**Kick-off: flat electric rotary actuator**

Our catalogue customers build small automation cells. They index tables, turn parts over and swing grippers, often under a guard with little headroom. We need a flat, single-axis electric rotary actuator for them, at a middle price: cost counts, but not ahead of accuracy. Plan on 1,500 a year.

**Performance**
- Travel 330°, top speed 400°/s, rated torque 1.7 N m.
- Payload 5 kg on the axis, load inertia up to 0.015 kg m².
- At the shaft's tip: 50 N towards the body, 150 N sideways.
- Repeatability ±0.05° from one direction; lost motion at most 0.2° in all.
- It finds its own zero without an outside sensor, and survives running into the end of its travel at full speed with full inertia.
- It need not hold a load with the power off.

**Size and fit**
- At most 105 long, 90 deep and 90 mm high, shaft and cable fitting included, cable excluded. At most 1.2 kg without the cable.
- Side mounting: four M4 on a 34 mm square centred on the output axis, with a 4 mm dowel hole and slot midway along its lower and upper sides.
- Base mounting: four M4 on 40 × 24 mm, centred on the axis.
- Output: a 10 mm h7 shaft with a flat and at least 15 mm clear for a hub. It must come off, so that tooling can bolt on directly.
- Our separate 24 V controller stands up to 20 m away. It drives stepping or brushless motors and reads incremental encoders.

**Use**
Dry indoor air, 0 to 40 °C, no coolant. Two shifts a day for five years without regreasing. A damaged lead must be replaceable without disturbing the drive.

**Making it**
We have general machining, grinding, sheet-metal work, a small moulding cell and an assembly room. Regular suppliers cover castings, profiles, forgings, heat treatment, surface finishing, motors, electronics and standard parts.

---

## What the loads ask for

The output turns at 400/6 = 67 rpm. The worst working load on the bearings is 150 N sideways at the tip. The customer's shaft stands 25.5 mm above the output flange, so the flange sees 150 × 25.5 = 3.8 N m of tilt. The end stop must absorb ½ × 0.015 × 6.98² = 0.37 J from the load alone.

A 28 mm square stepper with an encoder suits the flat body and the controller. Driven from its encoder at 1.2 A, it turns slowly with about 0.096 N m. At 2,000 rpm it allows a ratio of 2,000/67 = 30. Motor and encoder are 61 mm long, and that length decides the layout.

## Fitting a 61 mm motor into a flat body

| Option | At the brief's limits | Result |
|---|---|---|
| Motor under the output, coaxial reducer | 61 + 15 free shaft + 8.7 adapter flange and screw heads = 84.7 mm; 5.3 mm left for reducer and bearings | Too tall |
| Hypoid pinion with the motor in line | From the output axis: 40 for pinion and bearings + 17 shaft + 61 = 118 mm | Too long |
| Motor beside a single-start 30:1 worm | Lead angle about 7.6° on the same pinion diameter; at friction 0.1 efficiency is 0.56; 0.096 × 30 × 0.56 = 1.6 N m | Too weak |
| Motor beside a 15:1 hypoid pinion, 2:1 belt | Body 88 × 81 × 46 mm | Chosen |

The pinion runs 9 mm beside the output axis, and the motor lies parallel to it, 29.3 mm further back. A toothed belt joins them at the right end. The lead leaves at the left, behind the encoder.

## Torque from motor to shaft

The two-start pinion drives a 30-tooth face ring. I estimate mesh efficiency at 0.79 running and 0.73 from rest, with 0.93 for belt and bearings:

- turning slowly: 0.096 × 30 × 0.79 × 0.93 = 2.1 N m
- from rest: 0.096 × 30 × 0.73 × 0.93 = 1.95 N m

Both exceed 1.7 N m. Motor torque falls with speed, and at 400°/s I expect only about 1 N m. The motor needs a winding for more current that gives 1.7/(30 × 0.79 × 0.93) = 0.077 N m at 2,000 rpm. That has to be measured through 20 m of lead, whose cores and plug may have to grow.

The ring's teeth are centred on a 17.5 mm radius, so they carry 1.7/0.0175 = 97 N tangentially. Tooth stresses at that load have still to be worked out. Both gears are case-hardened and lapped as a pair. The pinion runs in two 696 bearings in a steel sleeve, preloaded against each other because its thrust reverses.

The belt pulls 0.096/0.00637 = 15 N at the 20-tooth pulley. Tensioned to 9 N a span, its slack side keeps (18 − 15)/2 = 1.5 N.

## A stiff output on two ball bearings

A crossed-roller bearing would be shorter, but the body's height already allows two cheaper ball bearings 38 mm apart. Under 150 N at the tip, the upper one carries 150 × 72/38 = 284 N and the lower one 134 N. Their static ratings are about 2.6 and 1.96 kN.

The upper bearing is a 6805, because its 25 mm bore must pass the 24 mm output flange. The lower one is a 6000. An M27 × 1 retainer in the base preloads both: 0.5 N m/(0.12 × 0.027 m) is about 150 N, so the 50 N thrust doesn't unseat them.

An overrun is harder on the lower one: 2.4 kN on the stop pin, 30 mm below the upper bearing, gives it 2.4 × 30/38 = 1.9 kN. A 6803 has the same 26 mm outside but is rated at only about 0.9 kN. A 6903 reaches about 2.5 kN, but its 15 mm radius would strike the pinion, 13.3 mm from the output axis, as the spindle is lowered in. The 6000 passes, but with 134 N from the side load it takes 2.03 kN, above its 1.96 kN. The stop must give more. Bending at the relief of its 10 mm journal is 32 × 2,030 × 4/(π × 9.5³) = 96 MPa.

The adapter bolts to the flange with five M3 screws. Bending at the root of its 10 mm stub is 32 × 150 × 20.5/(π × 10³) = 31 MPa; C45 yields at about 300. An overrun puts at least 2,400 × 0.0143 = 34 N m on the stop, some 30 of it through the joint. At 3 kN a screw and friction 0.15 it grips with 5 × 3,000 × 0.15 × 0.0085 = 19 N m, so it slips and needs a dowel.

## Taking out play

Machining tolerances alone won't hold 0.2°. A shim under the raised plate sets the ring's height. One 0.01 mm grade changes the play by about 0.04°, so fitting can leave 0.06 to 0.16° at the teeth. From 20 to 40 °C the aluminium outgrows the steel by 12 × 10⁻⁶ × 26.5 × 20 = 0.006 mm, adding 0.025°. A second shim, under the pinion sleeve, sets the pinion's depth.

## Finding zero without a switch

A switch would add a sensor, wiring and an adjustment. Instead, a 5 mm pin in the spindle meets a hardened lug 2° beyond each end of travel. The axis creeps up to it, backs off and takes the encoder's next index pulse. Pulses are 360/30 = 12° apart at the output, so a small dent in the stop doesn't move zero.

The encoder gives 800 counts a motor turn: 360/(800 × 30) = 0.015° at the output.

## Pieces and how they are made

At 1,500 a year an extrusion die is worthwhile. It gives the housing its outside and motor tunnel in one section. A die casting would need a dearer tool, and its bearing seats would still need boring.

| Piece | Material | Process and what it asks |
|---|---|---|
| Housing | 6063-T6 | Extruded, sawn, milled; tunnel constant along its length |
| Raised plate | 6061-T6 | Turned, milled; spigot and bearing seat in one chucking |
| End covers | 5052-H32, 2 mm | Laser-cut, countersunk; flat |
| Spindle | 42CrMo4 | Turned, drilled, ground; wheel reliefs at the seats |
| Shaft adapter | C45 | Turned, milled |
| Ring gear | 16MnCr5 | Turned, teeth ball-milled, hardened, ground, lapped |
| Pinion | 16MnCr5 | Turned, threads chased, hardened, ground, lapped |
| Stop block | 16MnCr5 | Milled; only the lug hardened |
| Pinion sleeve, spacer | 11SMnPb30 | Turned, ground |
| Preload retainer | 11SMnPb30 | Turned, threaded |
| Shims | Stainless 304 | Laser-cut in thickness grades |
| Motor bracket | 5052-H32, 3 mm | Laser-cut, pilot bored |

Bought: motor with encoder, pulleys, 120 mm belt, bearings, dowels, screws, strain relief and plugs.

## One lead, two plugs

No wire crosses the turning joint. One 7.5 mm lead carries motor power, encoder supply and three signal pairs from a line driver, for the 20 m run. Behind the left cover it splits to two plugs. Both sockets face that cover, so the lead changes with the motor in place.

## Assembly and service

1. Screw the stop block into the housing.
2. Build the pinion, bearings and large pulley into the sleeve; slide the unit in from the right.
3. Build the spindle, ring gear, stop pin, bearings and raised plate as one unit; lower it in on the thickest shim.
4. Set the preload, read the play, lift the unit out for the right shim, refit and lock the retainer.
5. Slide in the motor on its bracket, fit the belt with the encoder's index clear of the stop, and tension it.
6. Plug in the lead; fit the covers and adapter.

The large pulley has no flanges, so a belt change leaves both pulleys fixed.

## Check against the brief

| Target | Verdict |
|---|---|
| 105 × 90 × 90 mm | Met: 95 over the cable fitting, 81, 80 |
| 1.2 kg | Met: design figure 0.94 kg; a piece-by-piece estimate is nearer 1.0 |
| 330° | Met, with 2° spare at each end |
| 1.7 N m | Met by calculation at low speed and from rest; missed at top speed, about 1 N m |
| 400°/s | Motor at 2,000 rpm; to be tested with full inertia |
| 5 kg, 50 N, 150 N | Bearings and shaft met by calculation; plate, screws and housing to be tested |
| Lost motion 0.2° | Estimated at 0.18° when new: up to 0.16° at the teeth + about 0.02° in the belt; just missed at 40 °C with 0.205°, so less play must be fitted; give under load and wear to be tested |
| Repeatability ±0.05° | To be tested; one count is 0.015° |
| Own zero | Met: stop and index |
| Full-speed overrun | Missed by calculation: estimated blow 2.4 kN; with the side load the lower bearing takes 2.03 kN against a rating of 1.96 kN, and the adapter slips. To be tested once both are mended |
| Mountings, 10 h7 shaft | Met; 16.8 mm clear above the screw heads |
| Removable shaft, replaceable lead | Met |
| 24 V controller at 20 m | To be tested; 0.08 mm² cores, the thickest the encoder plug takes, lose 0.1 × 0.0175 × 40/0.08 = 0.9 V of 5 V, so the lead needs thicker ones with thin ends, or the supply more voltage |
| No holding without power | No brake fitted |
| Dry air, 0 to 40 °C | Sealed bearings and a 0.2 mm flange gap, no gaskets; heat to be tested |
| Five years without regreasing | To be tested |
| Middle price | Not costed |

Weak spots:
- The stop pin is highly stressed in an overrun, and the lower bearing is loaded beyond its rating.
- Only 1.7 mm of wall parts the gear chamber from the motor tunnel, and 1.0 mm lies behind the upper dowel slot.
- The motor can make 2 × 1.2² × 2.9 = 8.4 W of heat in its windings.
- Shimming takes skilled time, and a worn gear means replacing the lapped pair.

## Changes still to be made

The model that follows doesn't have the new winding, nor the softer stop, the adapter's dowel and the smaller play. That holds up its release.

design.py (build123d, millimetres) builds the pieces and their assembly, and ends with product, the parts list, where each made piece names the folder of its shop programs. Its other words: bodies: what moves as one, the first standing still; joins: how the copies of a body hold; joints: a tree, each at 0 in the pose drawn; flexible: thin and springy; couples: gears, screws, belts and cables; cables: drawn only; order: each copy with the way it comes from, and how far; show: about six seconds of the product at work; in_place: wound, tied or threaded where it sits; yearly: how many are made in a year; spec: the ratings, loads, sizes and flows of such a product; turn: leaves its place by turning; drives: what moves each axis; tools: tool points with their payload. Part 1 of 2:

FILE: design.py
"""Flat rotary actuator, 330 degrees, 30:1: stepper motor, toothed belt, hypoid set and a shaft adapter."""

import functools
import math

from build123d import *


# Body. The output axis stands at x = y = 0, the base lies on z = 0.
LENGTH, DEPTH, HEIGHT = 88, 81, 46
COVER_T = 2
AXIS_TO_END, AXIS_TO_SIDE = 29.5, 25
LEFT = COVER_T - AXIS_TO_END
RIGHT = LENGTH - AXIS_TO_END - COVER_T
FRONT, BACK = -AXIS_TO_SIDE, DEPTH - AXIS_TO_SIDE
MID_Y, MID_Z = (FRONT + BACK) / 2, HEIGHT / 2
TOP_CHAMFER, FOOT_CHAMFER = 1.5, 0.5
BAND_W, BAND_DEPTH, BAND_SLOPE = 22, 1.5, 0.8  # the same band on the far side
RIBS, RIB_PITCH, RIB_W, RIB_H = 10, 2, 1.6, 0.4
EDGE, LEAD_IN, FILLET = 0.3, 0.5, 0.5  # broken edges, chamfers of seats and journals, loaded corners
N7, SLIP, K5 = 0.02, 0.02, 0.005  # fits on diameter: a bearing's tight seat, a pilot's play, the oversize of a journal or dowel
CLOSE = 0.01  # play of the ground pilots that centre the gears

# Metric threads: pitch, clearance hole, and the head diameter and key of an ISO 4762 screw
PITCH = {2.5: 0.45, 3: 0.5, 4: 0.7}
CLEAR = {2.5: 2.9, 3: 3.4}
HEAD_D = {2.5: 4.5, 3: 5.5}
KEY = {2.5: 2, 3: 2.5}
SMALL_KEY = {2.5: 1.5, 3: 1.5}  # of set screws, button heads and countersunk screws
DRILL_POINT = 140
MOUTH = 0.2  # chamfer of a tapped hole

# Mounting faces
MOUNT_M, MOUNT_PITCH, MOUNT_DEPTH = 4, 34, 6
LOCATE_D, LOCATE_SLOT, LOCATE_DEPTH = 4, 5, 3  # for ISO 8734 dowels, H7; the depth
SIDE_HOLES = [(x, MID_Z + z) for z in (-MOUNT_PITCH / 2, MOUNT_PITCH / 2) for x in (-MOUNT_PITCH / 2, MOUNT_PITCH / 2)]
LOCATE_HOLE_Z, LOCATE_SLOT_Z = MID_Z - MOUNT_PITCH / 2, MID_Z + MOUNT_PITCH / 2
BASE_PITCH_X, BASE_PITCH_Y = 40, 24
BASE_HOLES = [(i * BASE_PITCH_X / 2, j * BASE_PITCH_Y / 2) for i, j in ((1, 1), (-1, 1), (-1, -1), (1, -1))]

# End covers
COVER_INSET, COVER_R, COVER_CHAMFER, COVER_NOTCH, COVER_NOTCH_R = 0.5, 1.5, 1.2, 1.5, 0.5
COVER_W, COVER_H = DEPTH - 2 * COVER_INSET, HEIGHT - 2 * COVER_INSET
COVER_M, COVER_SCREW_L, COVER_TAP, COVER_SINK_D = 2.5, 6, 5, 5.6  # ISO 10642
COVER_PITCH_Y, COVER_PITCH_Z = 72, 37
COVER_HOLES = [(i * COVER_PITCH_Y / 2, j * COVER_PITCH_Z / 2) for i, j in ((1, 1), (-1, 1), (-1, -1), (1, -1))]

# Shims under the raised plate and the pinion sleeve. They are kept in grades: thinnest, thickest, step. The one for nominal sizes is drawn.
SHIM_T, SHIM_PLAY = 0.3, 0.2
PINION_SHIMS = (0.16, 0.44, 0.02)
BACKLASH_SHIMS = (0.05, 0.35, 0.01)  # mostly thinner: the upper bearing's minus width, its end play and the lapping all add play

# Raised plate
PLATE_D, PLATE_ABOVE, PLATE_FRONT, PLATE_LEFT = 62, 6, 24.5, 27
RECESS_D, RECESS_DEPTH = PLATE_D + 0.4, 1
RECESS_Z = HEIGHT - RECESS_DEPTH
PLATE_Z = RECESS_Z + SHIM_T
PLATE_T = HEIGHT + PLATE_ABOVE - PLATE_Z
BOSS_D, BOSS_H, BOSS_DISH_D, BOSS_DISH = 45, 1.5, 36, 0.5
SPIGOT_D, SPIGOT_H = 42, 2.8
PLATE_M, PLATE_SCREW_L, PLATE_TAP = 3, 10, 7.5
PLATE_PCD, PLATE_ANGLE, PLATE_CBORE_D, PLATE_CBORE = 53, 30, 6, 3.3
PLATE_HOLES = [(i * PLATE_PCD / 2 * math.cos(math.radians(PLATE_ANGLE)), j * PLATE_PCD / 2 * math.sin(math.radians(PLATE_ANGLE)))
               for i, j in ((1, 1), (-1, 1), (-1, -1), (1, -1))]

# Output flange and shaft adapter
FLANGE_D, FLANGE_Z, FLANGE_GAP = 24, 54.5, 0.2
FLANGE_M, FLANGE_SCREWS, FLANGE_PCD, FLANGE_SCREW_L, FLANGE_TAP = 3, 5, 17, 10, 6  # the screws' length and the threads' depth
PILOT_D, PILOT_DEPTH, PILOT_H = 11, 8, 3
ADAPTER_T, STUB_D, STUB_L, STUB_H7 = 5, 10, 20.5, 0.01
STUB_FLAT, STUB_FLAT_L, STUB_FLAT_FROM_TIP = 1, 8, 2
FLAT_ANGLE = 180  # the flat and the first screw face the cable end at mid-travel
WASHER_D, WASHER_BORE, WASHER_T = 5.9, 3.1, 0.7  # JIS B 1251
TIP_Z = FLANGE_Z + ADAPTER_T + STUB_L

# Sealed ball bearings to ISO 15: bore, outside, width, and the inner ring's shoulder
UPPER_BORE, UPPER_D, UPPER_W, UPPER_LAND = 25, 37, 7, 28.8  # 6805
LOWER_BORE, LOWER_D, LOWER_W, LOWER_LAND = 10, 26, 8, 14.8  # 6000: a larger outside wouldn't pass the pinion
SMALL_BORE, SMALL_D, SMALL_W, SMALL_LAND = 6, 15, 5, 8.9  # 696
UPPER_Z, LOWER_Z = PLATE_Z - SPIGOT_H, 4
UPPER_ABUT_D, UPPER_RELIEF = 33, 1

# Gear chamber and preload retainer
CHAMBER_D, CHAMBER_Z, SPIGOT_SEAT = 41.6, 13, 3.5
RETAINER_M, RETAINER_PITCH, RETAINER_TAP = 27, 1, 3.7
RETAINER_Z, RETAINER_T, RETAINER_NOSE_D, RETAINER_DISH_D, RETAINER_DISH = 0.3, 3, 25, 23, 0.7
RETAINER_H = LOWER_Z - RETAINER_Z
SPANNER_D, SPANNER_PITCH, SPANNER_DEPTH = 3, 18, 2

# Hypoid set, normal module 0.8: a left-hand tapered pinion with straight flanks, under a ring whose flanks are generated from them
# The ring's gaps are ball-milled to that form, where a gear shop would hob them
RING_TEETH, PINION_STARTS, OFFSET = 30, 2, 9
GEAR_RATIO = RING_TEETH / PINION_STARTS
PINION_X, PINION_TIP_D, PINION_FACE, PINION_TAPER, PINION_CHAMFER = 11.5, 6.5, 8, 5, 1
PINION_PITCH, GROOVE_DEPTH, GROOVE_ROOT, GROOVE_R = 2.6, 1.25, 0.6, 0.15
GROOVE_AT, GROOVE_TURNS = -1.4, 2  # where a groove starts, from the small end and facing the ring
PINION_LEAD = PINION_PITCH * PINION_STARTS
LOW, HIGH = 1, -1  # the pinion's flanks that face its small end and its shank
FLANK_ANGLE = {LOW: 15, HIGH: 30}  # unequal, as the offset asks
RING_D, RING_DISH_D, RING_BORE, RING_WEB, RING_Z = 40, 30, 19, 3.5, 33  # RING_Z: its back face
RING_MEAN_R, RING_WIDTH = (RING_D + RING_DISH_D) / 4, (RING_D - RING_DISH_D) / 2
RING_FACE, FACE_ANGLE = 7.55, 6  # over the back face, at the mean radius
WORKING_DEPTH, GAP_DEPTH, GAP_R, GAP_RUN_OUT = 1.1, 1.5, 0.5, 0.1
END_RELIEF, TIP_RELIEF = 0.04, 0.012  # crowning of the ring's flanks, at toe and heel and at tip and root: no edge bears
BACKLASH = 0.12  # degrees at the output, in all
RING_M, RING_SCREWS, RING_PCD, RING_SCREW_L, RING_TAP = 2.5, 4, 24.5, 8, 5.5
DOWEL_D, DOWEL_L, DOWEL_IN, DOWEL_ANGLE = 3, 8, 4.5, 45  # ISO 8734
DOWEL_SLOT = 3.5  # radial, in the ring: the pilot alone centres it
DOWEL_PRESS, DOWEL_REAM, DOWEL_PILOT = 0.02, 0.2, 0.6  # a dowel's seat and its pilot hole are so much under size

# Spindle, from its lower end
SPINDLE_D, HUB_D, SHOULDER_D, SHOULDER_H = 18.6, 30, 28, 1
LOWER_SHOULDER_D, LOWER_SHOULDER_H = 12.8, 0.5  # keeps the spindle off the lower bearing's seal
RELIEF_W, RELIEF = 1, 0.25
SPINDLE_L = FLANGE_Z - LOWER_Z
HUB_AT, JOURNAL_AT = RING_Z - LOWER_Z, UPPER_Z - LOWER_Z
PILOT_AT = HUB_AT - RING_WEB - LEAD_IN

# Hard stop, a little beyond the travel. The axis creeps up to it, backs off, and takes the encoder's next index pulse as home.
# An overrun at 400 degrees a second with 0.015 kg m2 strikes with 2.4 kN: 1200 MPa in the pin, 800 in the lug, 160 on the pocket's wall.
TRAVEL, OVERTRAVEL = 330, 2
STOP_PIN_D, STOP_PIN_L, STOP_PIN_TIP, STOP_PIN_Z = 5, 24, 19, 16  # ISO 8734
STOP_R, STOP_W, STOP_ARC, STOP_PLAY = 17.5, 6, 20, 0.1  # the lower bearing passes inside it
STOP_T, STOP_H = 2.5, 7  # its foot is sunk flush in the chamber's floor
STOP_M, STOP_SCREW_L, STOP_CBORE_D, STOP_CBORE = 2.5, 8, 5, 5
STOP_Z = CHAMBER_Z - STOP_T
LUG_ANGLE = 180 - TRAVEL / 2 - OVERTRAVEL
LUG_APEX = STOP_PIN_D / 2 / math.sin(math.radians(LUG_ANGLE))
STOP_HOLES = [(STOP_R * math.cos(math.radians(STOP_ARC)), j * STOP_R * math.sin(math.radians(STOP_ARC))) for j in (1, -1)]

# Belt drive, GT2, 2:1. The large pulley has no flanges, so the belt goes on after both pulleys are fast.
BELT_PITCH, BELT_TEETH, BELT_W, BELT_BACK, BELT_LAND = 2, 60, 6, 0.38, 0.254
BELT_TOOTH = [(0.68, 0), (0.48, 0.47), (0.22, 0.7)]  # half a tooth: along the belt, depth
PULLEY_TEETH, LARGE_TEETH, PULLEY_GROOVE, PULLEY_GROOVE_W = 20, 40, 0.75, 1.3
PULLEY_R, LARGE_R = PULLEY_TEETH * BELT_PITCH / (2 * math.pi), LARGE_TEETH * BELT_PITCH / (2 * math.pi)
PULLEY_HUB_D, PULLEY_FLANGE, PULLEY_HUB, PULLEY_FACE = 16, 1, 5, 7
PULLEY_L = PULLEY_HUB + PULLEY_FACE + 2 * PULLEY_FLANGE
PULLEY_X = RIGHT - 0.5  # the end of both hubs and of the pinion
BELT_X = PULLEY_X - PULLEY_HUB - PULLEY_FLANGE - PULLEY_FACE / 2
CENTRES = 29.3  # for this belt on these pulleys
SHAFT_D, SHAFT_FLAT, SHAFT_FLAT_L = 5, 0.5, 6
SET_M, SET_L = 3, 5  # ISO 4026

# Motor tunnel of the extrusion, the belt pocket in its right end and the wiring bay in its left
MOTOR_Y = OFFSET + CENTRES
TUNNEL_FROM, TUNNEL_TO, TUNNEL_H, TUNNEL_R = 22.5, 53, 29, 1
CHANNEL_W, CHANNEL_H = 13, 40  # channels above and below the motor; its socket passes along the upper one
POCKET_FROM, POCKET_TO, POCKET_H, POCKET_R, POCKET_DEPTH = -16.5, 48.5, 42, 4.5, 18.5
POCKET_X = RIGHT - POCKET_DEPTH
BAY_FROM, BAY_DEPTH, BUSH_ROOM_D, BUSH_ROOM = 16.5, 12, 15, 8.5

# Pinion unit
SLEEVE_D, SLEEVE_L, SLEEVE_FLANGE_D, SLEEVE_FLATS, SLEEVE_T = 20, 15.8, 40, 23, 3
SLEEVE_ABUT_D, SLEEVE_ABUT_L, SLEEVE_MOUTH_D, SLEEVE_FUNNEL, PASSAGE_D = 12.6, 4.5, 17, 1, 10
SLEEVE_PITCH = 33  # its screws pass outside the large pulley
UNIT_M, UNIT_SCREW_L, UNIT_TAP = 3, 8, 6.5  # screws of sleeve and motor bracket
SLEEVE_X = POCKET_X + SHIM_T
# The spacer is shorter than the sleeve's shoulder by the two bearings' end play and 0.01 more: the nut preloads them back to back, with about 50 N
SPACER_D, SPACER_BORE, PRELOAD = 8, 6.1, 0.06
SPACER_L = SLEEVE_ABUT_L - PRELOAD
BEARING_X = [SLEEVE_X - SLEEVE_L, SLEEVE_X - SLEEVE_L + SMALL_W + SLEEVE_ABUT_L]
INNER_RING_X = [BEARING_X[0] + PRELOAD / 2, BEARING_X[1] - PRELOAD / 2]
NECK_D, COLLAR_D, COLLAR_T = 5, 8.5, 1
NUT_PITCH, NUT_AF, NUT_T, NUT_RELIEF_D, NUT_RELIEF_W = 0.75, 10, 3, 4.9, 1.2  # ISO 4035 M6 x 0.75
NUT_X = INNER_RING_X[1] + SMALL_W
COLLAR_AT, NUT_AT = INNER_RING_X[0] - PINION_X, NUT_X - PINION_X  # from the pinion's tip
PINION_L = PULLEY_X - PINION_X
PULLEY_AT = PINION_L - PULLEY_L

# Stepper motor, NEMA 11, and its bracket
MOTOR_S, MOTOR_L, MOTOR_CORNER, MOTOR_FRONT, MOTOR_REAR = 28, 51, 2.5, 8, 9
MOTOR_PILOT_D, MOTOR_PILOT_H, MOTOR_PITCH, MOTOR_M, MOTOR_TAP, MOTOR_SCREW_L = 22, 2, 23, 2.5, 2.5, 5  # a screw may enter 2
MOTOR_SHAFT_L = 17  # bought to 0.5 either way: it ends inside its pulley, clear of the belt cover
BUTTON_D, BUTTON_H, BUTTON_RIM = 4.7, 1.4, 0.3  # ISO 7380: the belt runs over these heads
MOTOR_HOLES = [(i * MOTOR_PITCH / 2, j * MOTOR_PITCH / 2) for i, j in ((1, 1), (-1, 1), (-1, -1), (1, -1))]
POLES, POLE_W, SHOE_W, SHOE_T, YOKE_D, AIR_GAP = 8, 2.2, 4.8, 0.8, 24, 0.1
COIL_W, COIL_FROM, COIL_TO, COIL_END = 5.6, 8.6, 11.4, 2
ROTOR_D, ROTOR_TEETH, ROTOR_GROOVE, ROTOR_MAGNET_D, ROTOR_MAGNET_T = 15, 50, 0.5, 13.5, 2
MOTOR_BEARING_D, MOTOR_BEARING_W, MOTOR_WALL = 13, 4, 1.5
STACK_L = MOTOR_L - MOTOR_FRONT - MOTOR_REAR
BRACKET_T, BRACKET_FROM, BRACKET_TO, BRACKET_H, BRACKET_R, BRACKET_CORNER = 3, -15, 9, POCKET_H - 0.4, 1.5, 3
BRACKET_SLOT_AT, BRACKET_PITCH, BRACKET_TRAVEL, BRACKET_BORE = -10, 35, 2, MOTOR_PILOT_D + 0.05
BRACKET_WASHER = (6, 3.2, 0.5)  # ISO 7092
BRACKET_HOLES = [(MOTOR_Y + BRACKET_SLOT_AT, MID_Z + j * BRACKET_PITCH / 2) for j in (1, -1)]
SLEEVE_HOLES = [(OFFSET, MID_Z + j * SLEEVE_PITCH / 2) for j in (1, -1)]

# The encoder that comes on the motor, from its rear face: 200 lines and index, 800 counts a turn
CAP_H, CAP_WALL, CAP_DOME_D, CAP_DOME_H = 6.5, 1.2, 13, 3.5
BOARD_AT, BOARD_T, BOARD_HOLE_D = 1, 1.2, 6
BOARD_TOP = BOARD_AT + BOARD_T
SENSOR_R, SENSOR_SIZE = 5.4, (4, 3.4, 1.5)
DISC_D, DISC_T, DISC_AT, DISC_HUB_D, DISC_HUB, REAR_SHAFT_L = 14, 0.3, 4.6, 9, 3.5, 8

# Plugs and the lead. Both sockets open towards the cable cover, in the wiring bay.
SOCKET_AT, SOCKET_SIZE, ENCODER_WAY = 9, (2.9, 10, 4.3), 1  # JST SH, 8 ways
TERMINAL_SIZE, TERMINAL_BOARD, MOTOR_WAY = (4.5, 9.9, 6), 0.8, 2  # JST PH, 4 ways
SOCKET_WALL, SOCKET_FLOOR, PLUG_OUT, PLUG_KEY, PLUG_GRIP = 0.45, 1, 3, 0.8, 0.05
LEAD_D, LEAD_Y, LEAD_Z = 7.5, 20, 26
BUSH_HOLE, BUSH_FLATS, BUSH_PANEL, BUSH_HEAD, BUSH_HEAD_T, BUSH_LENGTH = 12.7, 11.4, 2.4, 15.7, 6.6, 16.5
BUSH_CORD_W = BUSH_CORD_H = LEAD_D
BUSH_X = LEFT - BUSH_PANEL  # it has 0.4 of float in this cover, and stands drawn out to its barbs
LEAD_PLUG_X, LEAD_PLUG_SIZE, LEAD_BOOT = -150, (22, 20, 11), 8

UP = (Align.CENTER, Align.CENTER, Align.MIN)
DOWN = (Align.CENTER, Align.CENTER, Align.MAX)


def tan(degrees):
    return math.tan(math.radians(degrees))


def polar(r, degrees):
    return r * math.cos(math.radians(degrees)), r * math.sin(math.radians(degrees))


def half_section(*corners):
    """The section of a turned piece, from (diameter, z) corners."""
    with BuildSketch(Plane.XZ) as section:
        with BuildLine():
            Polyline([(d / 2, z) for d, z in corners], close=True)
        make_face()
    return section.sketch


def rims(part, *places):
    """The round edges about z at these (diameter, z)."""
    return [e for e in part.edges().filter_by(GeomType.CIRCLE) for d, z in places
            if abs(e.radius - d / 2) < 1e-4 and (e.arc_center - Vector(0, 0, z)).length < 1e-4]


def drill_depth(m, depth):
    """How deep the core hole of a blind thread goes."""
    return depth + 3 * PITCH[m]


@functools.cache
def tapped_hole(m, depth):
    """A blind thread below z = 0, with its chamfer, core hole and drill point."""
    core, deep = m - PITCH[m], drill_depth(m, depth)
    with BuildPart() as hole:
        revolve(half_section((0, 0), (m + 2 * MOUTH, 0), (m, -MOUTH), (m, -depth), (core, -depth), (core, -deep),
                             (0, -deep - core / 2 / tan(DRILL_POINT / 2))), Axis.Z)
    return hole.part


@functools.cache
def dowel_hole(depth):
    """A blind reamed hole below z = 0; the pilot hole goes on for chips and air."""
    d, core, deep = DOWEL_D - DOWEL_PRESS, DOWEL_D - DOWEL_REAM, depth + DOWEL_PILOT
    with BuildPart() as hole:
        revolve(half_section((0, 0), (d + 2 * MOUTH, 0), (d, -MOUTH), (d, -depth), (core, -depth), (core, -deep),
                             (0, -deep - core / 2 / tan(DRILL_POINT / 2))), Axis.Z)
    return hole.part


def to_right(x, y=0, z=0):
    """A place whose z points along +x, and whose x along +y."""
    return Plane((x, y, z), x_dir=(0, 1, 0), z_dir=(1, 0, 0)).location


def to_left(x, y=0, z=0):
    """A place whose z points along -x, and whose x along +y."""
    return Plane((x, y, z), x_dir=(0, 1, 0), z_dir=(-1, 0, 0)).location


def to_floor(x, y, z):
    return Location((x, y, z), (180, 0, 0))


def housing_section():
    """The extrusion: x is the product's y, y its z."""
    with BuildSketch() as band:
        Polygon((0, -BAND_W / 2), (BAND_DEPTH, BAND_SLOPE - BAND_W / 2), (BAND_DEPTH, BAND_W / 2 - BAND_SLOPE), (0, BAND_W / 2), align=None)
        rib_r = (RIB_W ** 2 / 4 + RIB_H ** 2) / (2 * RIB_H)
        with Locations((BAND_DEPTH - RIB_H + rib_r, 0)):
            with GridLocations(0, RIB_PITCH, 1, RIBS):
                Circle(rib_r, mode=Mode.SUBTRACT)
    with BuildSketch() as tunnel:
        with Locations(((TUNNEL_FROM + TUNNEL_TO) / 2, MID_Z)):
            Rectangle(TUNNEL_TO - TUNNEL_FROM, TUNNEL_H)
        with Locations((MOTOR_Y, MID_Z)):
            Rectangle(CHANNEL_W, CHANNEL_H)
        fillet(tunnel.vertices(), TUNNEL_R)
    with BuildSketch() as section:
        with Locations((MID_Y, MID_Z)):
            Rectangle(DEPTH, HEIGHT)
        chamfer(section.vertices().group_by(Axis.Y)[-1], TOP_CHAMFER)
        chamfer(section.vertices().group_by(Axis.Y)[0], FOOT_CHAMFER)
        with Locations(Location((FRONT, MID_Z)), Location((BACK, MID_Z), 180)):
            add(band.sketch, mode=Mode.SUBTRACT)
        add(tunnel.sketch, mode=Mode.SUBTRACT)
    return section.sketch


def stop_outline(width):
    """The curved foot of the stop block, about +x."""
    with BuildSketch() as outline:
        SlotArc(CenterArc((0, 0), STOP_R, -STOP_ARC, 2 * STOP_ARC, mode=Mode.PRIVATE), width)
    return outline.sketch


def make_housing():
    section, stop_pocket = housing_section(), stop_outline(STOP_W)
    seat_z = RECESS_Z - SPIGOT_SEAT
    with BuildPart() as housing:
        with BuildSketch(Plane.YZ.offset(LEFT)):
            add(section)
        extrude(amount=RIGHT - LEFT)

        # Plate recess, spigot seat, gear chamber, lower bearing seat and retainer thread
        revolve(half_section((0, HEIGHT), (RECESS_D, HEIGHT), (RECESS_D, RECESS_Z), (SPIGOT_D + 2 * LEAD_IN, RECESS_Z), (SPIGOT_D, RECESS_Z - LEAD_IN),
                             (SPIGOT_D, seat_z), (CHAMBER_D, seat_z), (CHAMBER_D, CHAMBER_Z), (LOWER_D + 2 * LEAD_IN, CHAMBER_Z),
                             (LOWER_D, CHAMBER_Z - LEAD_IN), (LOWER_D, RETAINER_TAP),
                             (RETAINER_M, RETAINER_TAP), (RETAINER_M, MOUTH), (RETAINER_M + 2 * MOUTH, 0), (0, 0)), Axis.Z, mode=Mode.SUBTRACT)
        with BuildSketch(Plane.XY.offset(STOP_Z)):
            add(stop_pocket, rotation=180)
        extrude(amount=STOP_T, mode=Mode.SUBTRACT)
        with Locations(*[(x, y, RECESS_Z) for x, y in PLATE_HOLES]):
            add(tapped_hole(PLATE_M, PLATE_TAP), mode=Mode.SUBTRACT)

        # Belt pocket and the seat of the pinion sleeve
        with BuildSketch(Plane.YZ.offset(POCKET_X)):
            with Locations(((POCKET_FROM + POCKET_TO) / 2, MID_Z)):
                RectangleRounded(POCKET_TO - POCKET_FROM, POCKET_H, POCKET_R)
        extrude(amount=POCKET_DEPTH, mode=Mode.SUBTRACT)
        with Locations(to_right(POCKET_X, OFFSET, MID_Z)):
            Cone(SLEEVE_D / 2, SLEEVE_D / 2 + LEAD_IN, LEAD_IN, align=DOWN, mode=Mode.SUBTRACT)
            Cylinder(SLEEVE_D / 2, SLEEVE_L, align=DOWN, mode=Mode.SUBTRACT)
            Cylinder(PASSAGE_D / 2, POCKET_X - PINION_X, align=DOWN, mode=Mode.SUBTRACT)
        with Locations(*[to_right(POCKET_X, y, z) for y, z in SLEEVE_HOLES + BRACKET_HOLES]):
            add(tapped_hole(UNIT_M, UNIT_TAP), mode=Mode.SUBTRACT)

        # Wiring bay, with room for the strain relief's barbs
        with BuildSketch(Plane.YZ.offset(LEFT)):
            with Locations(((BAY_FROM + POCKET_TO) / 2, MID_Z)):
                RectangleRounded(POCKET_TO - BAY_FROM, CHANNEL_H, POCKET_R)
        extrude(amount=BAY_DEPTH, mode=Mode.SUBTRACT)
        with Locations(to_left(LEFT, LEAD_Y, LEAD_Z)):
            Cylinder(BUSH_ROOM_D / 2, BUSH_ROOM, align=DOWN, mode=Mode.SUBTRACT)

        # Cover screws in both ends
        with Locations(*[end(x, MID_Y + y, MID_Z + z) for end, x in ((to_left, LEFT), (to_right, RIGHT)) for y, z in COVER_HOLES]):
            add(tapped_hole(COVER_M, COVER_TAP), mode=Mode.SUBTRACT)

        # Side mounting face
        with Locations(*[Location((x, FRONT, z), (90, 0, 0)) for x, z in SIDE_HOLES]):
            add(tapped_hole(MOUNT_M, MOUNT_DEPTH), mode=Mode.SUBTRACT)
        with BuildSketch(Plane.XZ.offset(AXIS_TO_SIDE)):
            with Locations((0, LOCATE_HOLE_Z)):
                Circle(LOCATE_D / 2)
            with Locations((0, LOCATE_SLOT_Z)):
                SlotOverall(LOCATE_SLOT, LOCATE_D, rotation=90)
        extrude(amount=-LOCATE_DEPTH, mode=Mode.SUBTRACT)

        # Base: mounting holes and the screws of the stop block
        with Locations(*[to_floor(x, y, 0) for x, y in BASE_HOLES]):
            add(tapped_hole(MOUNT_M, MOUNT_DEPTH), mode=Mode.SUBTRACT)
        with Locations(*[to_floor(-x, y, 0) for x, y in STOP_HOLES]):
            CounterBoreHole(CLEAR[STOP_M] / 2, STOP_CBORE_D / 2, STOP_CBORE, CHAMBER_Z)
    return housing.part


def cover_outline():
    with BuildSketch() as outline:
        Rectangle(COVER_W, COVER_H)
        chamfer(outline.vertices().group_by(Axis.Y)[-1], COVER_CHAMFER)
        fillet(outline.vertices().group_by(Axis.Y)[0], COVER_R)
        with GridLocations(COVER_W, 0, 2, 1):
            RectangleRounded(2 * COVER_NOTCH, BAND_W - 2 * COVER_INSET, COVER_NOTCH_R, mode=Mode.SUBTRACT)
    return outline.sketch


def make_belt_cover():
    outline = cover_outline()
    with BuildPart() as cover:
        extrude(outline, COVER_T, dir=(0, 0, 1))
        with Locations(*[(x, y, COVER_T) for x, y in COVER_HOLES]):
            CounterSinkHole(CLEAR[COVER_M] / 2, COVER_SINK_D / 2, counter_sink_angle=90)
    return cover.part


def bush_cutout():
    with BuildSketch() as cutout:
        Circle(BUSH_HOLE / 2)
        Rectangle(BUSH_FLATS, BUSH_HOLE, mode=Mode.INTERSECT)
    return cutout.sketch


def make_cable_cover():
    blank, cutout = make_belt_cover(), bush_cutout()
    with BuildPart() as cover:
        add(blank)
        with BuildSketch():
            with Locations((MID_Y - LEAD_Y, LEAD_Z - MID_Z)):
                add(cutout)
        extrude(amount=COVER_T, mode=Mode.SUBTRACT)
    return cover.part


def make_raised_plate():
    top, seat = PLATE_T + BOSS_H, UPPER_W - SPIGOT_H
    spigot, bore, housing = SPIGOT_D - SLIP, FLANGE_D + 2 * FLANGE_GAP, UPPER_D - N7
    with BuildPart() as plate:
        revolve(half_section((housing, -SPIGOT_H), (spigot, -SPIGOT_H), (spigot, 0), (PLATE_D, 0), (PLATE_D, PLATE_T), (BOSS_D, PLATE_T),
                             (BOSS_D, top), (BOSS_DISH_D, top), (BOSS_DISH_D, top - BOSS_DISH), (bore, top - BOSS_DISH),
                             (bore, seat + UPPER_RELIEF), (UPPER_ABUT_D, seat + UPPER_RELIEF), (UPPER_ABUT_D, seat), (housing, seat)), Axis.Z)
        chamfer(rims(plate, (housing, -SPIGOT_H), (spigot, -SPIGOT_H)), LEAD_IN)
        chamfer(rims(plate, (BOSS_D, top)), EDGE)
        with Locations((-PLATE_LEFT, 0, 0)):
            Box(PLATE_D, PLATE_D, PLATE_T, align=(Align.MAX, Align.CENTER, Align.MIN), mode=Mode.SUBTRACT)
        with Locations((0, -PLATE_FRONT, 0)):
            Box(PLATE_D, PLATE_D, PLATE_T, align=(Align.CENTER, Align.MAX, Align.MIN), mode=Mode.SUBTRACT)
        chamfer(plate.faces().filter_by(Plane.XY).filter_by_position(Axis.Z, PLATE_T, PLATE_T)[0].outer_wire().edges(), EDGE)
        with Locations(*[(x, y, PLATE_T) for x, y in PLATE_HOLES]):
            CounterBoreHole(CLEAR[PLATE_M] / 2, PLATE_CBORE_D / 2, PLATE_CBORE)
    return plate.part


def make_spindle():
    lower, pilot, upper = LOWER_BORE + K5, RING_BORE - CLOSE, UPPER_BORE + K5
    with BuildPart() as spindle:
        revolve(half_section((0, 0), (lower, 0), (lower, LOWER_W), (LOWER_SHOULDER_D, LOWER_W), (LOWER_SHOULDER_D, LOWER_W + LOWER_SHOULDER_H),
                             (SPINDLE_D, LOWER_W + LOWER_SHOULDER_H), (SPINDLE_D, PILOT_AT),
                             (pilot, PILOT_AT + LEAD_IN), (pilot, HUB_AT), (HUB_D, HUB_AT), (HUB_D, JOURNAL_AT - SHOULDER_H),
                             (SHOULDER_D, JOURNAL_AT - SHOULDER_H), (SHOULDER_D, JOURNAL_AT), (upper, JOURNAL_AT),
                             (upper, JOURNAL_AT + UPPER_W), (FLANGE_D, JOURNAL_AT + UPPER_W + LEAD_IN), (FLANGE_D, SPINDLE_L),
                             (PILOT_D, SPINDLE_L), (PILOT_D, SPINDLE_L - PILOT_DEPTH), (0, SPINDLE_L - PILOT_DEPTH)), Axis.Z)
        chamfer(rims(spindle, (lower, 0), (FLANGE_D, SPINDLE_L), (PILOT_D, SPINDLE_L)), LEAD_IN)
        chamfer(rims(spindle, (HUB_D, HUB_AT), (HUB_D, JOURNAL_AT - SHOULDER_H)), EDGE)
        for d, z in ((lower, LOWER_W - RELIEF_W), (pilot, HUB_AT - RELIEF_W), (upper, JOURNAL_AT)):  # reliefs for the grinding wheel
            revolve(half_section((d - 2 * RELIEF, z), (d, z), (d, z + RELIEF_W), (d - 2 * RELIEF, z + RELIEF_W)), Axis.Z, mode=Mode.SUBTRACT)
        with Locations((0, 0, SPINDLE_L)):
            with PolarLocations(FLANGE_PCD / 2, FLANGE_SCREWS, FLAT_ANGLE):
                add(tapped_hole(FLANGE_M, FLANGE_TAP), mode=Mode.SUBTRACT)
        with Locations(to_floor(0, 0, HUB_AT)):
            with PolarLocations(RING_PCD / 2, RING_SCREWS):
                add(tapped_hole(RING_M, RING_TAP), mode=Mode.SUBTRACT)
            with Locations(polar(RING_PCD / 2, DOWEL_ANGLE)):
                add(dowel_hole(DOWEL_IN), mode=Mode.SUBTRACT)
        with Locations(to_right(SPINDLE_D / 2, 0, STOP_PIN_Z - LOWER_Z)):
            CounterSinkHole((STOP_PIN_D - DOWEL_PRESS) / 2, STOP_PIN_D / 2 + MOUTH, SPINDLE_D + 1, 90)  # through: the pin can be driven out
    return spindle.part


def pinion_d(z):
    """Diameter of the pinion's tip cone, so far from its small end."""
    return PINION_TIP_D + 2 * z * tan(PINION_TAPER)


def ring_face(d):
    """Height of the ring's face cone at this diameter."""
    return RING_FACE + (RING_MEAN_R - d / 2) * tan(FACE_ANGLE)


def touching_angle(flank, r, z, angle):
    """The angle on the ring of the point that the pinion's flank touches as it passes this place. The pinion lies above the ring, at y = -OFFSET."""
    x, y = polar(r, angle)
    along, across, down = x - PINION_X, -y - OFFSET, RING_Z - MID_Z - z
    slope, over_root = flank * tan(FLANK_ANGLE[flank]), math.hypot(across, down) - PINION_TIP_D / 2 + GROOVE_DEPTH
    groove = (along - flank * GROOVE_ROOT / 2 - slope * over_root) / (1 - slope * tan(PINION_TAPER))
    first = GROOVE_AT + PINION_PITCH * (flank == HIGH)  # a thread's two flanks belong to neighbouring grooves
    pinion_turn = 360 * (first - groove) / PINION_LEAD + math.degrees(math.atan2(across, down))
    return angle + pinion_turn / GEAR_RATIO


def ring_flank(flank, r, depth):
    """A point of the first gap's flank, so deep under the face cone: the furthest that the pinion reaches, plus backlash and crowning."""
    z = ring_face(2 * r) - depth
    start, end = (-math.degrees(math.asin((OFFSET + side) / r)) for side in (1, -1))
    while end - start > 1e-4:
        early, late = (2 * start + end) / 3, (start + 2 * end) / 3
        start, end = (start, late) if flank * (touching_angle(flank, r, z, early) - touching_angle(flank, r, z, late)) < 0 else (early, end)
    crowning = END_RELIEF * (2 * (r - RING_MEAN_R) / RING_WIDTH) ** 4 + TIP_RELIEF * (2 * depth / WORKING_DEPTH - 1) ** 4
    return Vector(*polar(r, touching_angle(flank, r, z, start) - flank * (BACKLASH / 2 + math.degrees(crowning / r))), z)


def gap_radii(count):
    """Even steps along a gap, from just inside the toe to just outside the heel."""
    return [RING_DISH_D / 2 - GAP_RUN_OUT + (RING_WIDTH + 2 * GAP_RUN_OUT) * k / (count - 1) for k in range(count)]


def gap_section(r):
    """The gap's section, square to the radius: two flanks and a fully rounded root."""
    middle = sum(ring_flank(flank, r, WORKING_DEPTH / 2) for flank in (LOW, HIGH))
    outward = Vector(middle.X, middle.Y).normalized()
    plane = Plane(outward * r, x_dir=Vector(0, 0, 1).cross(outward), z_dir=outward)

    def crossing(flank, depth):
        radius = r
        for _ in range(5):
            point = plane.to_local_coords(ring_flank(flank, radius, depth))
            radius = math.hypot(r, point.X)
        return point.X, point.Y

    with BuildSketch(plane) as section:
        with BuildLine():
            walls = [Spline([crossing(flank, (WORKING_DEPTH + GAP_RUN_OUT) * k / 8 - GAP_RUN_OUT) for k in range(9)]) for flank in (LOW, HIGH)]
            floor = ring_face(2 * r) - GAP_DEPTH
            corners = [wall @ 1 + (wall % 1) * ((floor - (wall @ 1).Y) / (wall % 1).Y) for wall in walls]
            for wall, corner in zip(walls, corners):
                Bezier(wall @ 1, corner, sum(corners) / 2)
            Line(walls[0] @ 0, walls[1] @ 0)
        make_face()
    return section.sketch


def tooth_gap():
    sections = [gap_section(r) for r in gap_radii(9)]
    with BuildPart() as gap:
        loft(sections)
    return gap.part


def make_ring_gear():
    gap = tooth_gap()
    with BuildPart() as ring:
        revolve(half_section((RING_BORE, 0), (RING_D, 0), (RING_D, ring_face(RING_D)), (RING_DISH_D, ring_face(RING_DISH_D)),
                             (RING_DISH_D, RING_WEB), (RING_BORE, RING_WEB)), Axis.Z)
        chamfer(rims(ring, (RING_BORE, 0), (RING_D, 0)), EDGE)
        fillet(rims(ring, (RING_DISH_D, RING_WEB)), FILLET)
        with PolarLocations(RING_PCD / 2, RING_SCREWS):
            Hole(CLEAR[RING_M] / 2)
        with BuildSketch():
            with PolarLocations(RING_PCD / 2, 1, DOWEL_ANGLE):
                SlotOverall(DOWEL_SLOT, DOWEL_D + SLIP)
        extrude(amount=RING_WEB, mode=Mode.SUBTRACT)
        with PolarLocations(0, RING_TEETH):
            add(gap, mode=Mode.SUBTRACT)
    return ring.part


def groove_section(turns):
    """A groove's section through the pinion's axis, so many turns from its start."""
    z, high = GROOVE_AT + turns * PINION_LEAD, GROOVE_DEPTH + 0.2
    root = pinion_d(z) / 2 - GROOVE_DEPTH
    walls = [[(root + h, z + flank * (GROOVE_ROOT / 2 + h * tan(FLANK_ANGLE[flank]))) for h in (0, high)] for flank in (HIGH, LOW)]
    with BuildSketch(Plane.XZ.rotated((0, 0, 90 - 360 * turns))) as section:
        Polygon(*walls[0], *walls[1][::-1], align=None)
        fillet(section.vertices().group_by(Axis.X)[0], GROOVE_R)
    return section.sketch


def pinion_groove(turn):
    """One turn of a groove."""
    sections = [groove_section(turn + k / 24) for k in range(25)]
    with BuildPart() as groove:
        loft(sections)
    return groove.part


def make_pinion():
    journal, shaft = SMALL_BORE + K5, SHAFT_D - SLIP
    relief = NUT_AT - NUT_RELIEF_W
    grooves = [pinion_groove(turn) for turn in range(GROOVE_TURNS)]
    with BuildPart() as pinion:
        revolve(half_section((0, 0), (PINION_TIP_D, 0), (pinion_d(PINION_FACE), PINION_FACE), (NECK_D, PINION_FACE),
                             (NECK_D, COLLAR_AT - COLLAR_T), (COLLAR_D, COLLAR_AT - COLLAR_T), (COLLAR_D, COLLAR_AT),
                             (journal, COLLAR_AT), (journal, relief), (NUT_RELIEF_D, relief), (NUT_RELIEF_D, relief + NUT_RELIEF_W),
                             (SMALL_BORE, relief + NUT_RELIEF_W), (SMALL_BORE, PULLEY_AT - LEAD_IN), (shaft, PULLEY_AT), (shaft, PINION_L),
                             (0, PINION_L)), Axis.Z)
        chamfer(rims(pinion, (PINION_TIP_D, 0), (pinion_d(PINION_FACE), PINION_FACE)), PINION_CHAMFER)  # the threads run out low, clear of the mesh
        chamfer(rims(pinion, (shaft, PINION_L)), EDGE)
        fillet(rims(pinion, (NECK_D, COLLAR_AT - COLLAR_T)), FILLET)
        with Locations((0, 0, COLLAR_AT + FILLET)):  # half-round relief for the grinding wheel
            Torus(journal / 2, FILLET, mode=Mode.SUBTRACT)
        with Locations((SHAFT_D / 2 - SHAFT_FLAT, 0, PINION_L)):
            Box(SHAFT_D, SHAFT_D, SHAFT_FLAT_L, align=(Align.MIN, Align.CENTER, Align.MAX), mode=Mode.SUBTRACT)
        for groove in grooves:
            with PolarLocations(0, PINION_STARTS):
                add(groove, mode=Mode.SUBTRACT)
    return pinion.part


def sleeve_flange():
    with BuildSketch() as flange:
        Circle(SLEEVE_FLANGE_D / 2)
        Rectangle(SLEEVE_FLATS, SLEEVE_FLANGE_D, mode=Mode.INTERSECT)
        with GridLocations(0, SLEEVE_PITCH, 1, 2):
            Circle(CLEAR[UNIT_M] / 2, mode=Mode.SUBTRACT)
    return flange.sketch


def make_pinion_sleeve():
    flange, outside = sleeve_flange(), SLEEVE_D - CLOSE
    first, second = SMALL_W - SLEEVE_L, SMALL_W + SLEEVE_ABUT_L - SLEEVE_L
    mouth = second + SMALL_W
    with BuildPart() as sleeve:
        extrude(flange, SLEEVE_T, dir=(0, 0, 1))
        Cylinder(outside / 2, SLEEVE_L, align=DOWN)
        revolve(half_section((0, -SLEEVE_L), (SMALL_D, -SLEEVE_L), (SMALL_D, first), (SLEEVE_ABUT_D, first), (SLEEVE_ABUT_D, second),
                             (SMALL_D, second), (SMALL_D, mouth), (SLEEVE_MOUTH_D, mouth + SLEEVE_FUNNEL), (SLEEVE_MOUTH_D, SLEEVE_T),
                             (0, SLEEVE_T)), Axis.Z, mode=Mode.SUBTRACT)
        chamfer(rims(sleeve, (outside, -SLEEVE_L), (SMALL_D, -SLEEVE_L)), LEAD_IN)
    return sleeve.part


def make_pinion_shim():
    flange = sleeve_flange()
    with BuildPart() as shim:
        extrude(flange, SHIM_T, dir=(0, 0, 1))
        Hole((SLEEVE_D + 2 * SHIM_PLAY) / 2)
    return shim.part


def plain_ring(outside, bore, height):
    with BuildPart() as ring:
        Cylinder(outside / 2, height, align=UP)
        Hole(bore / 2)
    return ring.part


def make_backlash_shim():
    with BuildPart() as shim:
        with BuildSketch():
            Circle(PLATE_D / 2 - SHIM_PLAY)
            with Locations((SHIM_PLAY - PLATE_LEFT, SHIM_PLAY - PLATE_FRONT)):
                Rectangle(PLATE_D, PLATE_D, align=(Align.MIN, Align.MIN), mode=Mode.INTERSECT)
        extrude(amount=SHIM_T)
        Hole(SPIGOT_D / 2 + SHIM_PLAY)
        with Locations(*PLATE_HOLES):
            Hole(CLEAR[PLATE_M] / 2)
    return shim.part


def make_pinion_spacer():
    return plain_ring(SPACER_D, SPACER_BORE, SPACER_L)


def make_preload_retainer():
    with BuildPart() as retainer:
        revolve(half_section((0, 0), (RETAINER_M, 0), (RETAINER_M, RETAINER_T), (RETAINER_NOSE_D, RETAINER_T), (RETAINER_NOSE_D, RETAINER_H),
                             (RETAINER_DISH_D, RETAINER_H), (RETAINER_DISH_D, RETAINER_H - RETAINER_DISH), (0, RETAINER_H - RETAINER_DISH)), Axis.Z)
        chamfer(rims(retainer, (RETAINER_M, 0), (RETAINER_M, RETAINER_T)), LEAD_IN)
        with GridLocations(SPANNER_PITCH, 0, 2, 1):
            Cylinder(SPANNER_D / 2, SPANNER_DEPTH, align=UP, mode=Mode.SUBTRACT)
    return retainer.part


def make_stop_block():
    outline, reach = stop_outline(STOP_W - STOP_PLAY), STOP_R + STOP_W
    with BuildPart() as block:
        extrude(outline, STOP_H, dir=(0, 0, 1))
        with BuildPart(mode=Mode.SUBTRACT) as sweep_room:  # where the pin swings; the lug stays
            with BuildSketch(Plane.XY.offset(STOP_T)):
                for side in (1, -1):
                    with BuildLine():
                        Polyline((LUG_APEX + 1, side * tan(LUG_ANGLE)), (reach, side * (reach - LUG_APEX) * tan(LUG_ANGLE)),
                                 (reach, side * reach), (LUG_APEX + 1, side * reach), close=True)
                    make_face()
            extrude(amount=STOP_H, dir=(0, 0, 1))
            fillet(sweep_room.edges().group_by(Axis.Z)[0].sort_by(lambda e: abs(e.center().Y))[:2], FILLET)
        with Locations(*STOP_HOLES):
            Hole(STOP_M / 2)
    return block.part


def make_shaft_adapter():
    pilot, stub, tip = PILOT_D - SLIP, STUB_D - STUB_H7, ADAPTER_T + STUB_L
    with BuildPart() as adapter:
        revolve(half_section((0, -PILOT_H), (pilot, -PILOT_H), (pilot, 0), (FLANGE_D, 0), (FLANGE_D, ADAPTER_T), (stub, ADAPTER_T),
                             (stub, tip), (0, tip)), Axis.Z)
        chamfer(rims(adapter, (pilot, -PILOT_H), (FLANGE_D, 0), (FLANGE_D, ADAPTER_T), (stub, tip)), LEAD_IN)
        fillet(rims(adapter, (stub, ADAPTER_T)), FILLET)
        with Locations((STUB_D / 2 - STUB_FLAT, 0, tip - STUB_FLAT_FROM_TIP)):
            Box(STUB_D, STUB_D, STUB_FLAT_L, align=(Align.MIN, Align.CENTER, Align.MAX), mode=Mode.SUBTRACT)
        with PolarLocations(FLANGE_PCD / 2, FLANGE_SCREWS):
            Hole(CLEAR[FLANGE_M] / 2)
    return adapter.part


def bracket_outline():
    with BuildSketch() as outline:
        Rectangle(MOTOR_S, MOTOR_S)
        with Locations(((BRACKET_FROM + BRACKET_TO) / 2, 0)):
            Rectangle(BRACKET_TO - BRACKET_FROM, BRACKET_H)
        chamfer([outline.vertices().group_by(Axis.Y)[end].sort_by(Axis.X)[-1] for end in (0, -1)], BRACKET_CORNER)
        fillet(outline.vertices(), BRACKET_R)
        with Locations((BRACKET_SLOT_AT, 0)):
            with GridLocations(0, BRACKET_PITCH, 1, 2):
                SlotCenterToCenter(BRACKET_TRAVEL, CLEAR[UNIT_M], mode=Mode.SUBTRACT)
    return outline.sketch


def make_motor_bracket():
    outline = bracket_outline()
    with BuildPart() as bracket:
        extrude(outline, BRACKET_T, dir=(0, 0, 1))
        Hole(BRACKET_BORE / 2)
        with Locations(*MOTOR_HOLES):
            Hole(CLEAR[MOTOR_M] / 2)
    return bracket.part


# Bought parts


def motor_square(wall=0):
    with BuildSketch() as square:
        Rectangle(MOTOR_S - 2 * wall, MOTOR_S - 2 * wall)
        chamfer(square.vertices(), MOTOR_CORNER)
    return square.sketch


def motor_end(length):
    """An end cap below z = 0, with its bearing seat and room for the coils' ends."""
    square = motor_square()
    with BuildPart() as end:
        extrude(square, length, dir=(0, 0, -1))
        revolve(half_section((0, 0), (SHAFT_D + 1, 0), (SHAFT_D + 1, -MOTOR_WALL), (MOTOR_BEARING_D, -MOTOR_WALL),
                             (MOTOR_BEARING_D, -MOTOR_WALL - MOTOR_BEARING_W), (YOKE_D, -MOTOR_WALL - MOTOR_BEARING_W),
                             (YOKE_D, -length), (0, -length)), Axis.Z, mode=Mode.SUBTRACT)
    return end.part


def make_motor_front_cap():
    end = motor_end(MOTOR_FRONT)
    with BuildPart() as cap:
        add(end)
        Cylinder(MOTOR_PILOT_D / 2, MOTOR_PILOT_H, align=UP)
        chamfer(rims(cap, (MOTOR_PILOT_D, MOTOR_PILOT_H)), EDGE)
        Hole((SHAFT_D + 1) / 2)
        with Locations(*MOTOR_HOLES):
            Cylinder(MOTOR_M / 2, MOTOR_TAP, align=DOWN, mode=Mode.SUBTRACT)
    return cap.part


def make_motor_rear_cap():
    return motor_end(MOTOR_REAR)


def make_motor_stator():
    square, bore = motor_square(), ROTOR_D + 2 * AIR_GAP
    with BuildPart() as stator:
        with BuildSketch():
            add(square)
            Circle(YOKE_D / 2, mode=Mode.SUBTRACT)
            with PolarLocations(0, POLES):
                Rectangle(YOKE_D / 2 + SHOE_T, POLE_W, align=(Align.MIN, Align.CENTER))
                Rectangle(bore / 2 + SHOE_T, SHOE_W, align=(Align.MIN, Align.CENTER))
            Circle(bore / 2, mode=Mode.SUBTRACT)
        extrude(amount=STACK_L)
    return stator.part


def make_motor_coil():
    with BuildPart() as coil:
        with BuildSketch(Plane.YZ.offset(COIL_FROM)):
            with Locations((0, STACK_L / 2)):
                RectangleRounded(COIL_W, STACK_L + 2 * COIL_END, COIL_END)
                Rectangle(POLE_W, STACK_L, mode=Mode.SUBTRACT)
        extrude(amount=COIL_TO - COIL_FROM)
    return coil.part


def make_motor_bearing():
    return plain_ring(MOTOR_BEARING_D, SHAFT_D + SLIP, MOTOR_BEARING_W)


def make_motor_rotor():
    shaft_l, middle = MOTOR_SHAFT_L, -MOTOR_FRONT - STACK_L / 2
    rear, seat = -MOTOR_L - REAR_SHAFT_L, MOTOR_WALL + MOTOR_BEARING_W
    with BuildPart() as rotor:
        revolve(half_section((0, shaft_l), (SHAFT_D, shaft_l), (SHAFT_D, -seat), (SHAFT_D + 2, -seat), (SHAFT_D + 2, seat - MOTOR_L),
                             (SHAFT_D, seat - MOTOR_L), (SHAFT_D, rear), (0, rear)), Axis.Z)
        chamfer(rims(rotor, (SHAFT_D, shaft_l), (SHAFT_D, rear)), EDGE)
        with Locations((0, 0, middle)):
            Cylinder(ROTOR_MAGNET_D / 2, ROTOR_MAGNET_T)
        for side, turn in ((1, 0), (-1, 180 / ROTOR_TEETH)):  # two toothed cups, half a tooth apart
            with BuildSketch(Plane.XY.offset(middle + side * ROTOR_MAGNET_T / 2)):
                Circle(ROTOR_D / 2)
                with PolarLocations(ROTOR_D / 2, ROTOR_TEETH, turn):
                    Rectangle(2 * ROTOR_GROOVE, ROTOR_GROOVE, mode=Mode.SUBTRACT)
            extrude(amount=side * (STACK_L - ROTOR_MAGNET_T) / 2)
        with Locations((SHAFT_D / 2 - SHAFT_FLAT, 0, shaft_l)):
            Box(SHAFT_D, SHAFT_D, SHAFT_FLAT_L, align=(Align.MIN, Align.CENTER, Align.MAX), mode=Mode.SUBTRACT)
    return rotor.part


def plug_outline(size, grip=0):
    """The section of a wire-to-board plug, with the rib that keys it."""
    with BuildSketch() as outline:
        Rectangle(size[0] - 2 * SOCKET_WALL, size[1] - 2 * SOCKET_WALL + grip)
        Rectangle(size[0] / 2, PLUG_KEY, align=(Align.MIN, Align.CENTER))
    return outline.sketch


def socket(size):
    outline = plug_outline(size)
    with BuildPart() as shell:
        Box(*size, align=UP)
        with BuildSketch(Plane.XY.offset(SOCKET_FLOOR)):
            add(outline)
        extrude(amount=size[2], mode=Mode.SUBTRACT)
    return shell.part


def plug(size):
    outline = plug_outline(size, PLUG_GRIP)
    with BuildPart() as shell:
        with BuildSketch(Plane.XY.offset(SOCKET_FLOOR)):
            add(outline)
        extrude(amount=size[2] - SOCKET_FLOOR)
        with Locations((0, 0, size[2])):
            Box(size[0], size[1], PLUG_OUT, align=UP)
    return shell.part


def make_motor_socket():
    shell = socket(TERMINAL_SIZE)
    with BuildPart() as terminal:
        add(shell)
        with Locations((-TERMINAL_SIZE[0] / 2, 0, TERMINAL_SIZE[2])):
            Box(TERMINAL_BOARD, TERMINAL_SIZE[1], MOTOR_REAR + CAP_H, align=(Align.MAX, Align.CENTER, Align.MAX))
    return terminal.part


def make_motor_plug():
    return plug(TERMINAL_SIZE)


def make_encoder_socket():
    return socket(SOCKET_SIZE)


def make_encoder_plug():
    return plug(SOCKET_SIZE)

def make_encoder_sensor():
    with BuildPart() as sensor:
        Box(*SENSOR_SIZE, align=UP)
    return sensor.part


def make_encoder_disc():
    with BuildPart() as disc:
        Cylinder(DISC_D / 2, DISC_T, align=UP)
        Cylinder(DISC_HUB_D / 2, DISC_HUB, align=UP)
        Hole(SHAFT_D / 2)
    return disc.part


def make_encoder_board():
    outline = motor_square(CAP_WALL)
    with BuildPart() as board:
        extrude(outline, BOARD_T, dir=(0, 0, 1))
        Hole(BOARD_HOLE_D / 2)
    return board.part


def make_encoder_cap():
    outside, room = motor_square(), motor_square(CAP_WALL)
    with BuildPart() as cap:
        extrude(outside, CAP_H, dir=(0, 0, 1))
        Cylinder(CAP_DOME_D / 2, CAP_H + CAP_DOME_H, align=UP)
        fillet(rims(cap, (CAP_DOME_D, CAP_H + CAP_DOME_H)), CAP_WALL)
        extrude(room, CAP_H - CAP_WALL, dir=(0, 0, 1), mode=Mode.SUBTRACT)
        Cylinder(CAP_DOME_D / 2 - CAP_WALL, CAP_H + CAP_DOME_H - CAP_WALL, align=UP, mode=Mode.SUBTRACT)
        with Locations((SOCKET_AT, 0, BOARD_TOP)):
            Box(*SOCKET_SIZE, align=UP, mode=Mode.SUBTRACT)
    return cap.part


def timing_pulley(teeth, pitch_r, flanged):
    with BuildSketch() as toothed:
        Circle(pitch_r - BELT_LAND)
        with PolarLocations(pitch_r - BELT_LAND, teeth):
            SlotOverall(2 * PULLEY_GROOVE, PULLEY_GROOVE_W, mode=Mode.SUBTRACT)
    with BuildPart() as pulley:
        Cylinder(PULLEY_HUB_D / 2, PULLEY_HUB + PULLEY_FLANGE, align=UP)
        with BuildSketch(Plane.XY.offset(PULLEY_HUB)):
            add(toothed.sketch)
        extrude(amount=PULLEY_L - PULLEY_HUB)
        if flanged:
            with Locations((0, 0, PULLEY_L)):
                Cylinder(PULLEY_HUB_D / 2, PULLEY_FLANGE, align=DOWN)
        Hole(SHAFT_D / 2)
        with Locations(Location((0, 0, PULLEY_HUB / 2), (0, 90, 0)), Location((0, 0, PULLEY_HUB / 2), (-90, 0, 0))):
            Cylinder(SET_M / 2, PULLEY_HUB_D, align=UP, mode=Mode.SUBTRACT)
    return pulley.part


def make_pulley():
    return timing_pulley(PULLEY_TEETH, PULLEY_R, flanged=True)


def make_large_pulley():
    return timing_pulley(LARGE_TEETH, LARGE_R, flanged=False)


def belt_line(out):
    """The belt's pitch line, or a line so far outside it, from the far side of the large pulley."""
    leave = math.degrees(math.acos((LARGE_R - PULLEY_R) / CENTRES))
    large, small = Vector(polar(LARGE_R + out, leave)), Vector(polar(PULLEY_R + out, leave)) + Vector(CENTRES, 0)
    with BuildLine(mode=Mode.PRIVATE) as line:
        RadiusArc((-LARGE_R - out, 0), large, LARGE_R + out)
        Line(large, small)
        ThreePointArc(small, (CENTRES + PULLEY_R + out, 0), (small.X, -small.Y))
        Line((small.X, -small.Y), (large.X, -large.Y))
        RadiusArc((large.X, -large.Y), (-LARGE_R - out, 0), LARGE_R + out)
    return Wire(line.edges())


def make_belt():
    pitch_line, back = belt_line(0), belt_line(BELT_BACK)
    tooth = [(-u, depth) for u, depth in BELT_TOOTH] + BELT_TOOTH[::-1]
    places = [((k + u / BELT_PITCH) / BELT_TEETH % 1, BELT_LAND + depth) for k in range(BELT_TEETH) for u, depth in tooth]
    with BuildPart() as belt:
        with BuildSketch():
            make_face(back.edges())
            with BuildLine():
                Polyline([pitch_line @ at + (pitch_line % at).cross(Vector(0, 0, depth)) for at, depth in places][::-1], close=True)
            make_face(mode=Mode.SUBTRACT)
        extrude(amount=BELT_W / 2, both=True)
    return belt.part


def inner_ring(bore, outside, width, land):
    return plain_ring(land, bore, width)


def outer_ring(bore, outside, width, land):
    with BuildPart() as ring:
        Cylinder(outside / 2, width, align=UP)
        Hole((land + SLIP) / 2)
        chamfer(ring.edges().filter_by(GeomType.CIRCLE), EDGE)
    return ring.part


def cap_screw(m, length):
    with BuildPart() as screw:
        Cylinder(HEAD_D[m] / 2, m, align=UP)
        Cylinder(m / 2, length, align=DOWN)
        chamfer(rims(screw, (HEAD_D[m], m), (m, -length)), m / 10)
        with BuildSketch(Plane.XY.offset(m)):
            RegularPolygon(KEY[m] / 2, 6, major_radius=False)
        extrude(amount=-0.55 * m, mode=Mode.SUBTRACT)
    return screw.part


def make_motor_screw():
    with BuildPart() as screw:
        with BuildSketch(Plane.XZ):
            with BuildLine():
                rim = Polyline((MOTOR_M * 0.4, BUTTON_H), (0, BUTTON_H), (0, -MOTOR_SCREW_L), (MOTOR_M / 2, -MOTOR_SCREW_L), (MOTOR_M / 2, 0),
                               (BUTTON_D / 2, 0), (BUTTON_D / 2, BUTTON_RIM))
                RadiusArc(rim @ 0, rim @ 1, MOTOR_M)
            make_face()
        revolve(axis=Axis.Z)
        with BuildSketch(Plane.XY.offset(BUTTON_H)):
            RegularPolygon(SMALL_KEY[MOTOR_M] / 2, 6, major_radius=False)
        extrude(amount=-1, mode=Mode.SUBTRACT)
    return screw.part


def make_cover_screw():
    with BuildPart() as screw:
        revolve(half_section((0, 0), (COVER_SINK_D, 0), (COVER_M, (COVER_M - COVER_SINK_D) / 2), (COVER_M, -COVER_SCREW_L), (0, -COVER_SCREW_L)), Axis.Z)
        with BuildSketch():
            RegularPolygon(SMALL_KEY[COVER_M] / 2, 6, major_radius=False)
        extrude(amount=-1.1, mode=Mode.SUBTRACT)
    return screw.part


def set_screw(m, length):
    with BuildPart() as screw:
        Cylinder(m / 2, length, align=DOWN)
        chamfer(rims(screw, (m, -length)), m / 10)
        with BuildSketch():
            RegularPolygon(SMALL_KEY[m] / 2, 6, major_radius=False)
        extrude(amount=-length / 2, mode=Mode.SUBTRACT)
    return screw.part


def make_spring_washer():
    with BuildPart() as washer:
        Cylinder(WASHER_D / 2, WASHER_T, align=UP)
        Hole(WASHER_BORE / 2)
        with Locations(Location((WASHER_D / 2, 0, WASHER_T / 2), (30, 0, 0))):
            Box(WASHER_D / 2 + 1, 0.25, 4 * WASHER_T, mode=Mode.SUBTRACT)
    return washer.part


def make_locknut():
    with BuildPart() as nut:
        with BuildSketch():
            RegularPolygon(NUT_AF / 2, 6, major_radius=False)
        extrude(amount=NUT_T)
        revolve(half_section((SMALL_BORE, 0), (SMALL_LAND, 0), (NUT_AF + 2, 0.9), (NUT_AF + 2, NUT_T - 0.9), (SMALL_LAND, NUT_T), (SMALL_BORE, NUT_T)),
                Axis.Z, mode=Mode.INTERSECT)
    return nut.part


def dowel(d, length):
    with BuildPart() as pin:
        Cylinder((d + K5) / 2, length, align=UP)
        chamfer(pin.edges().filter_by(GeomType.CIRCLE), EDGE)
    return pin.part
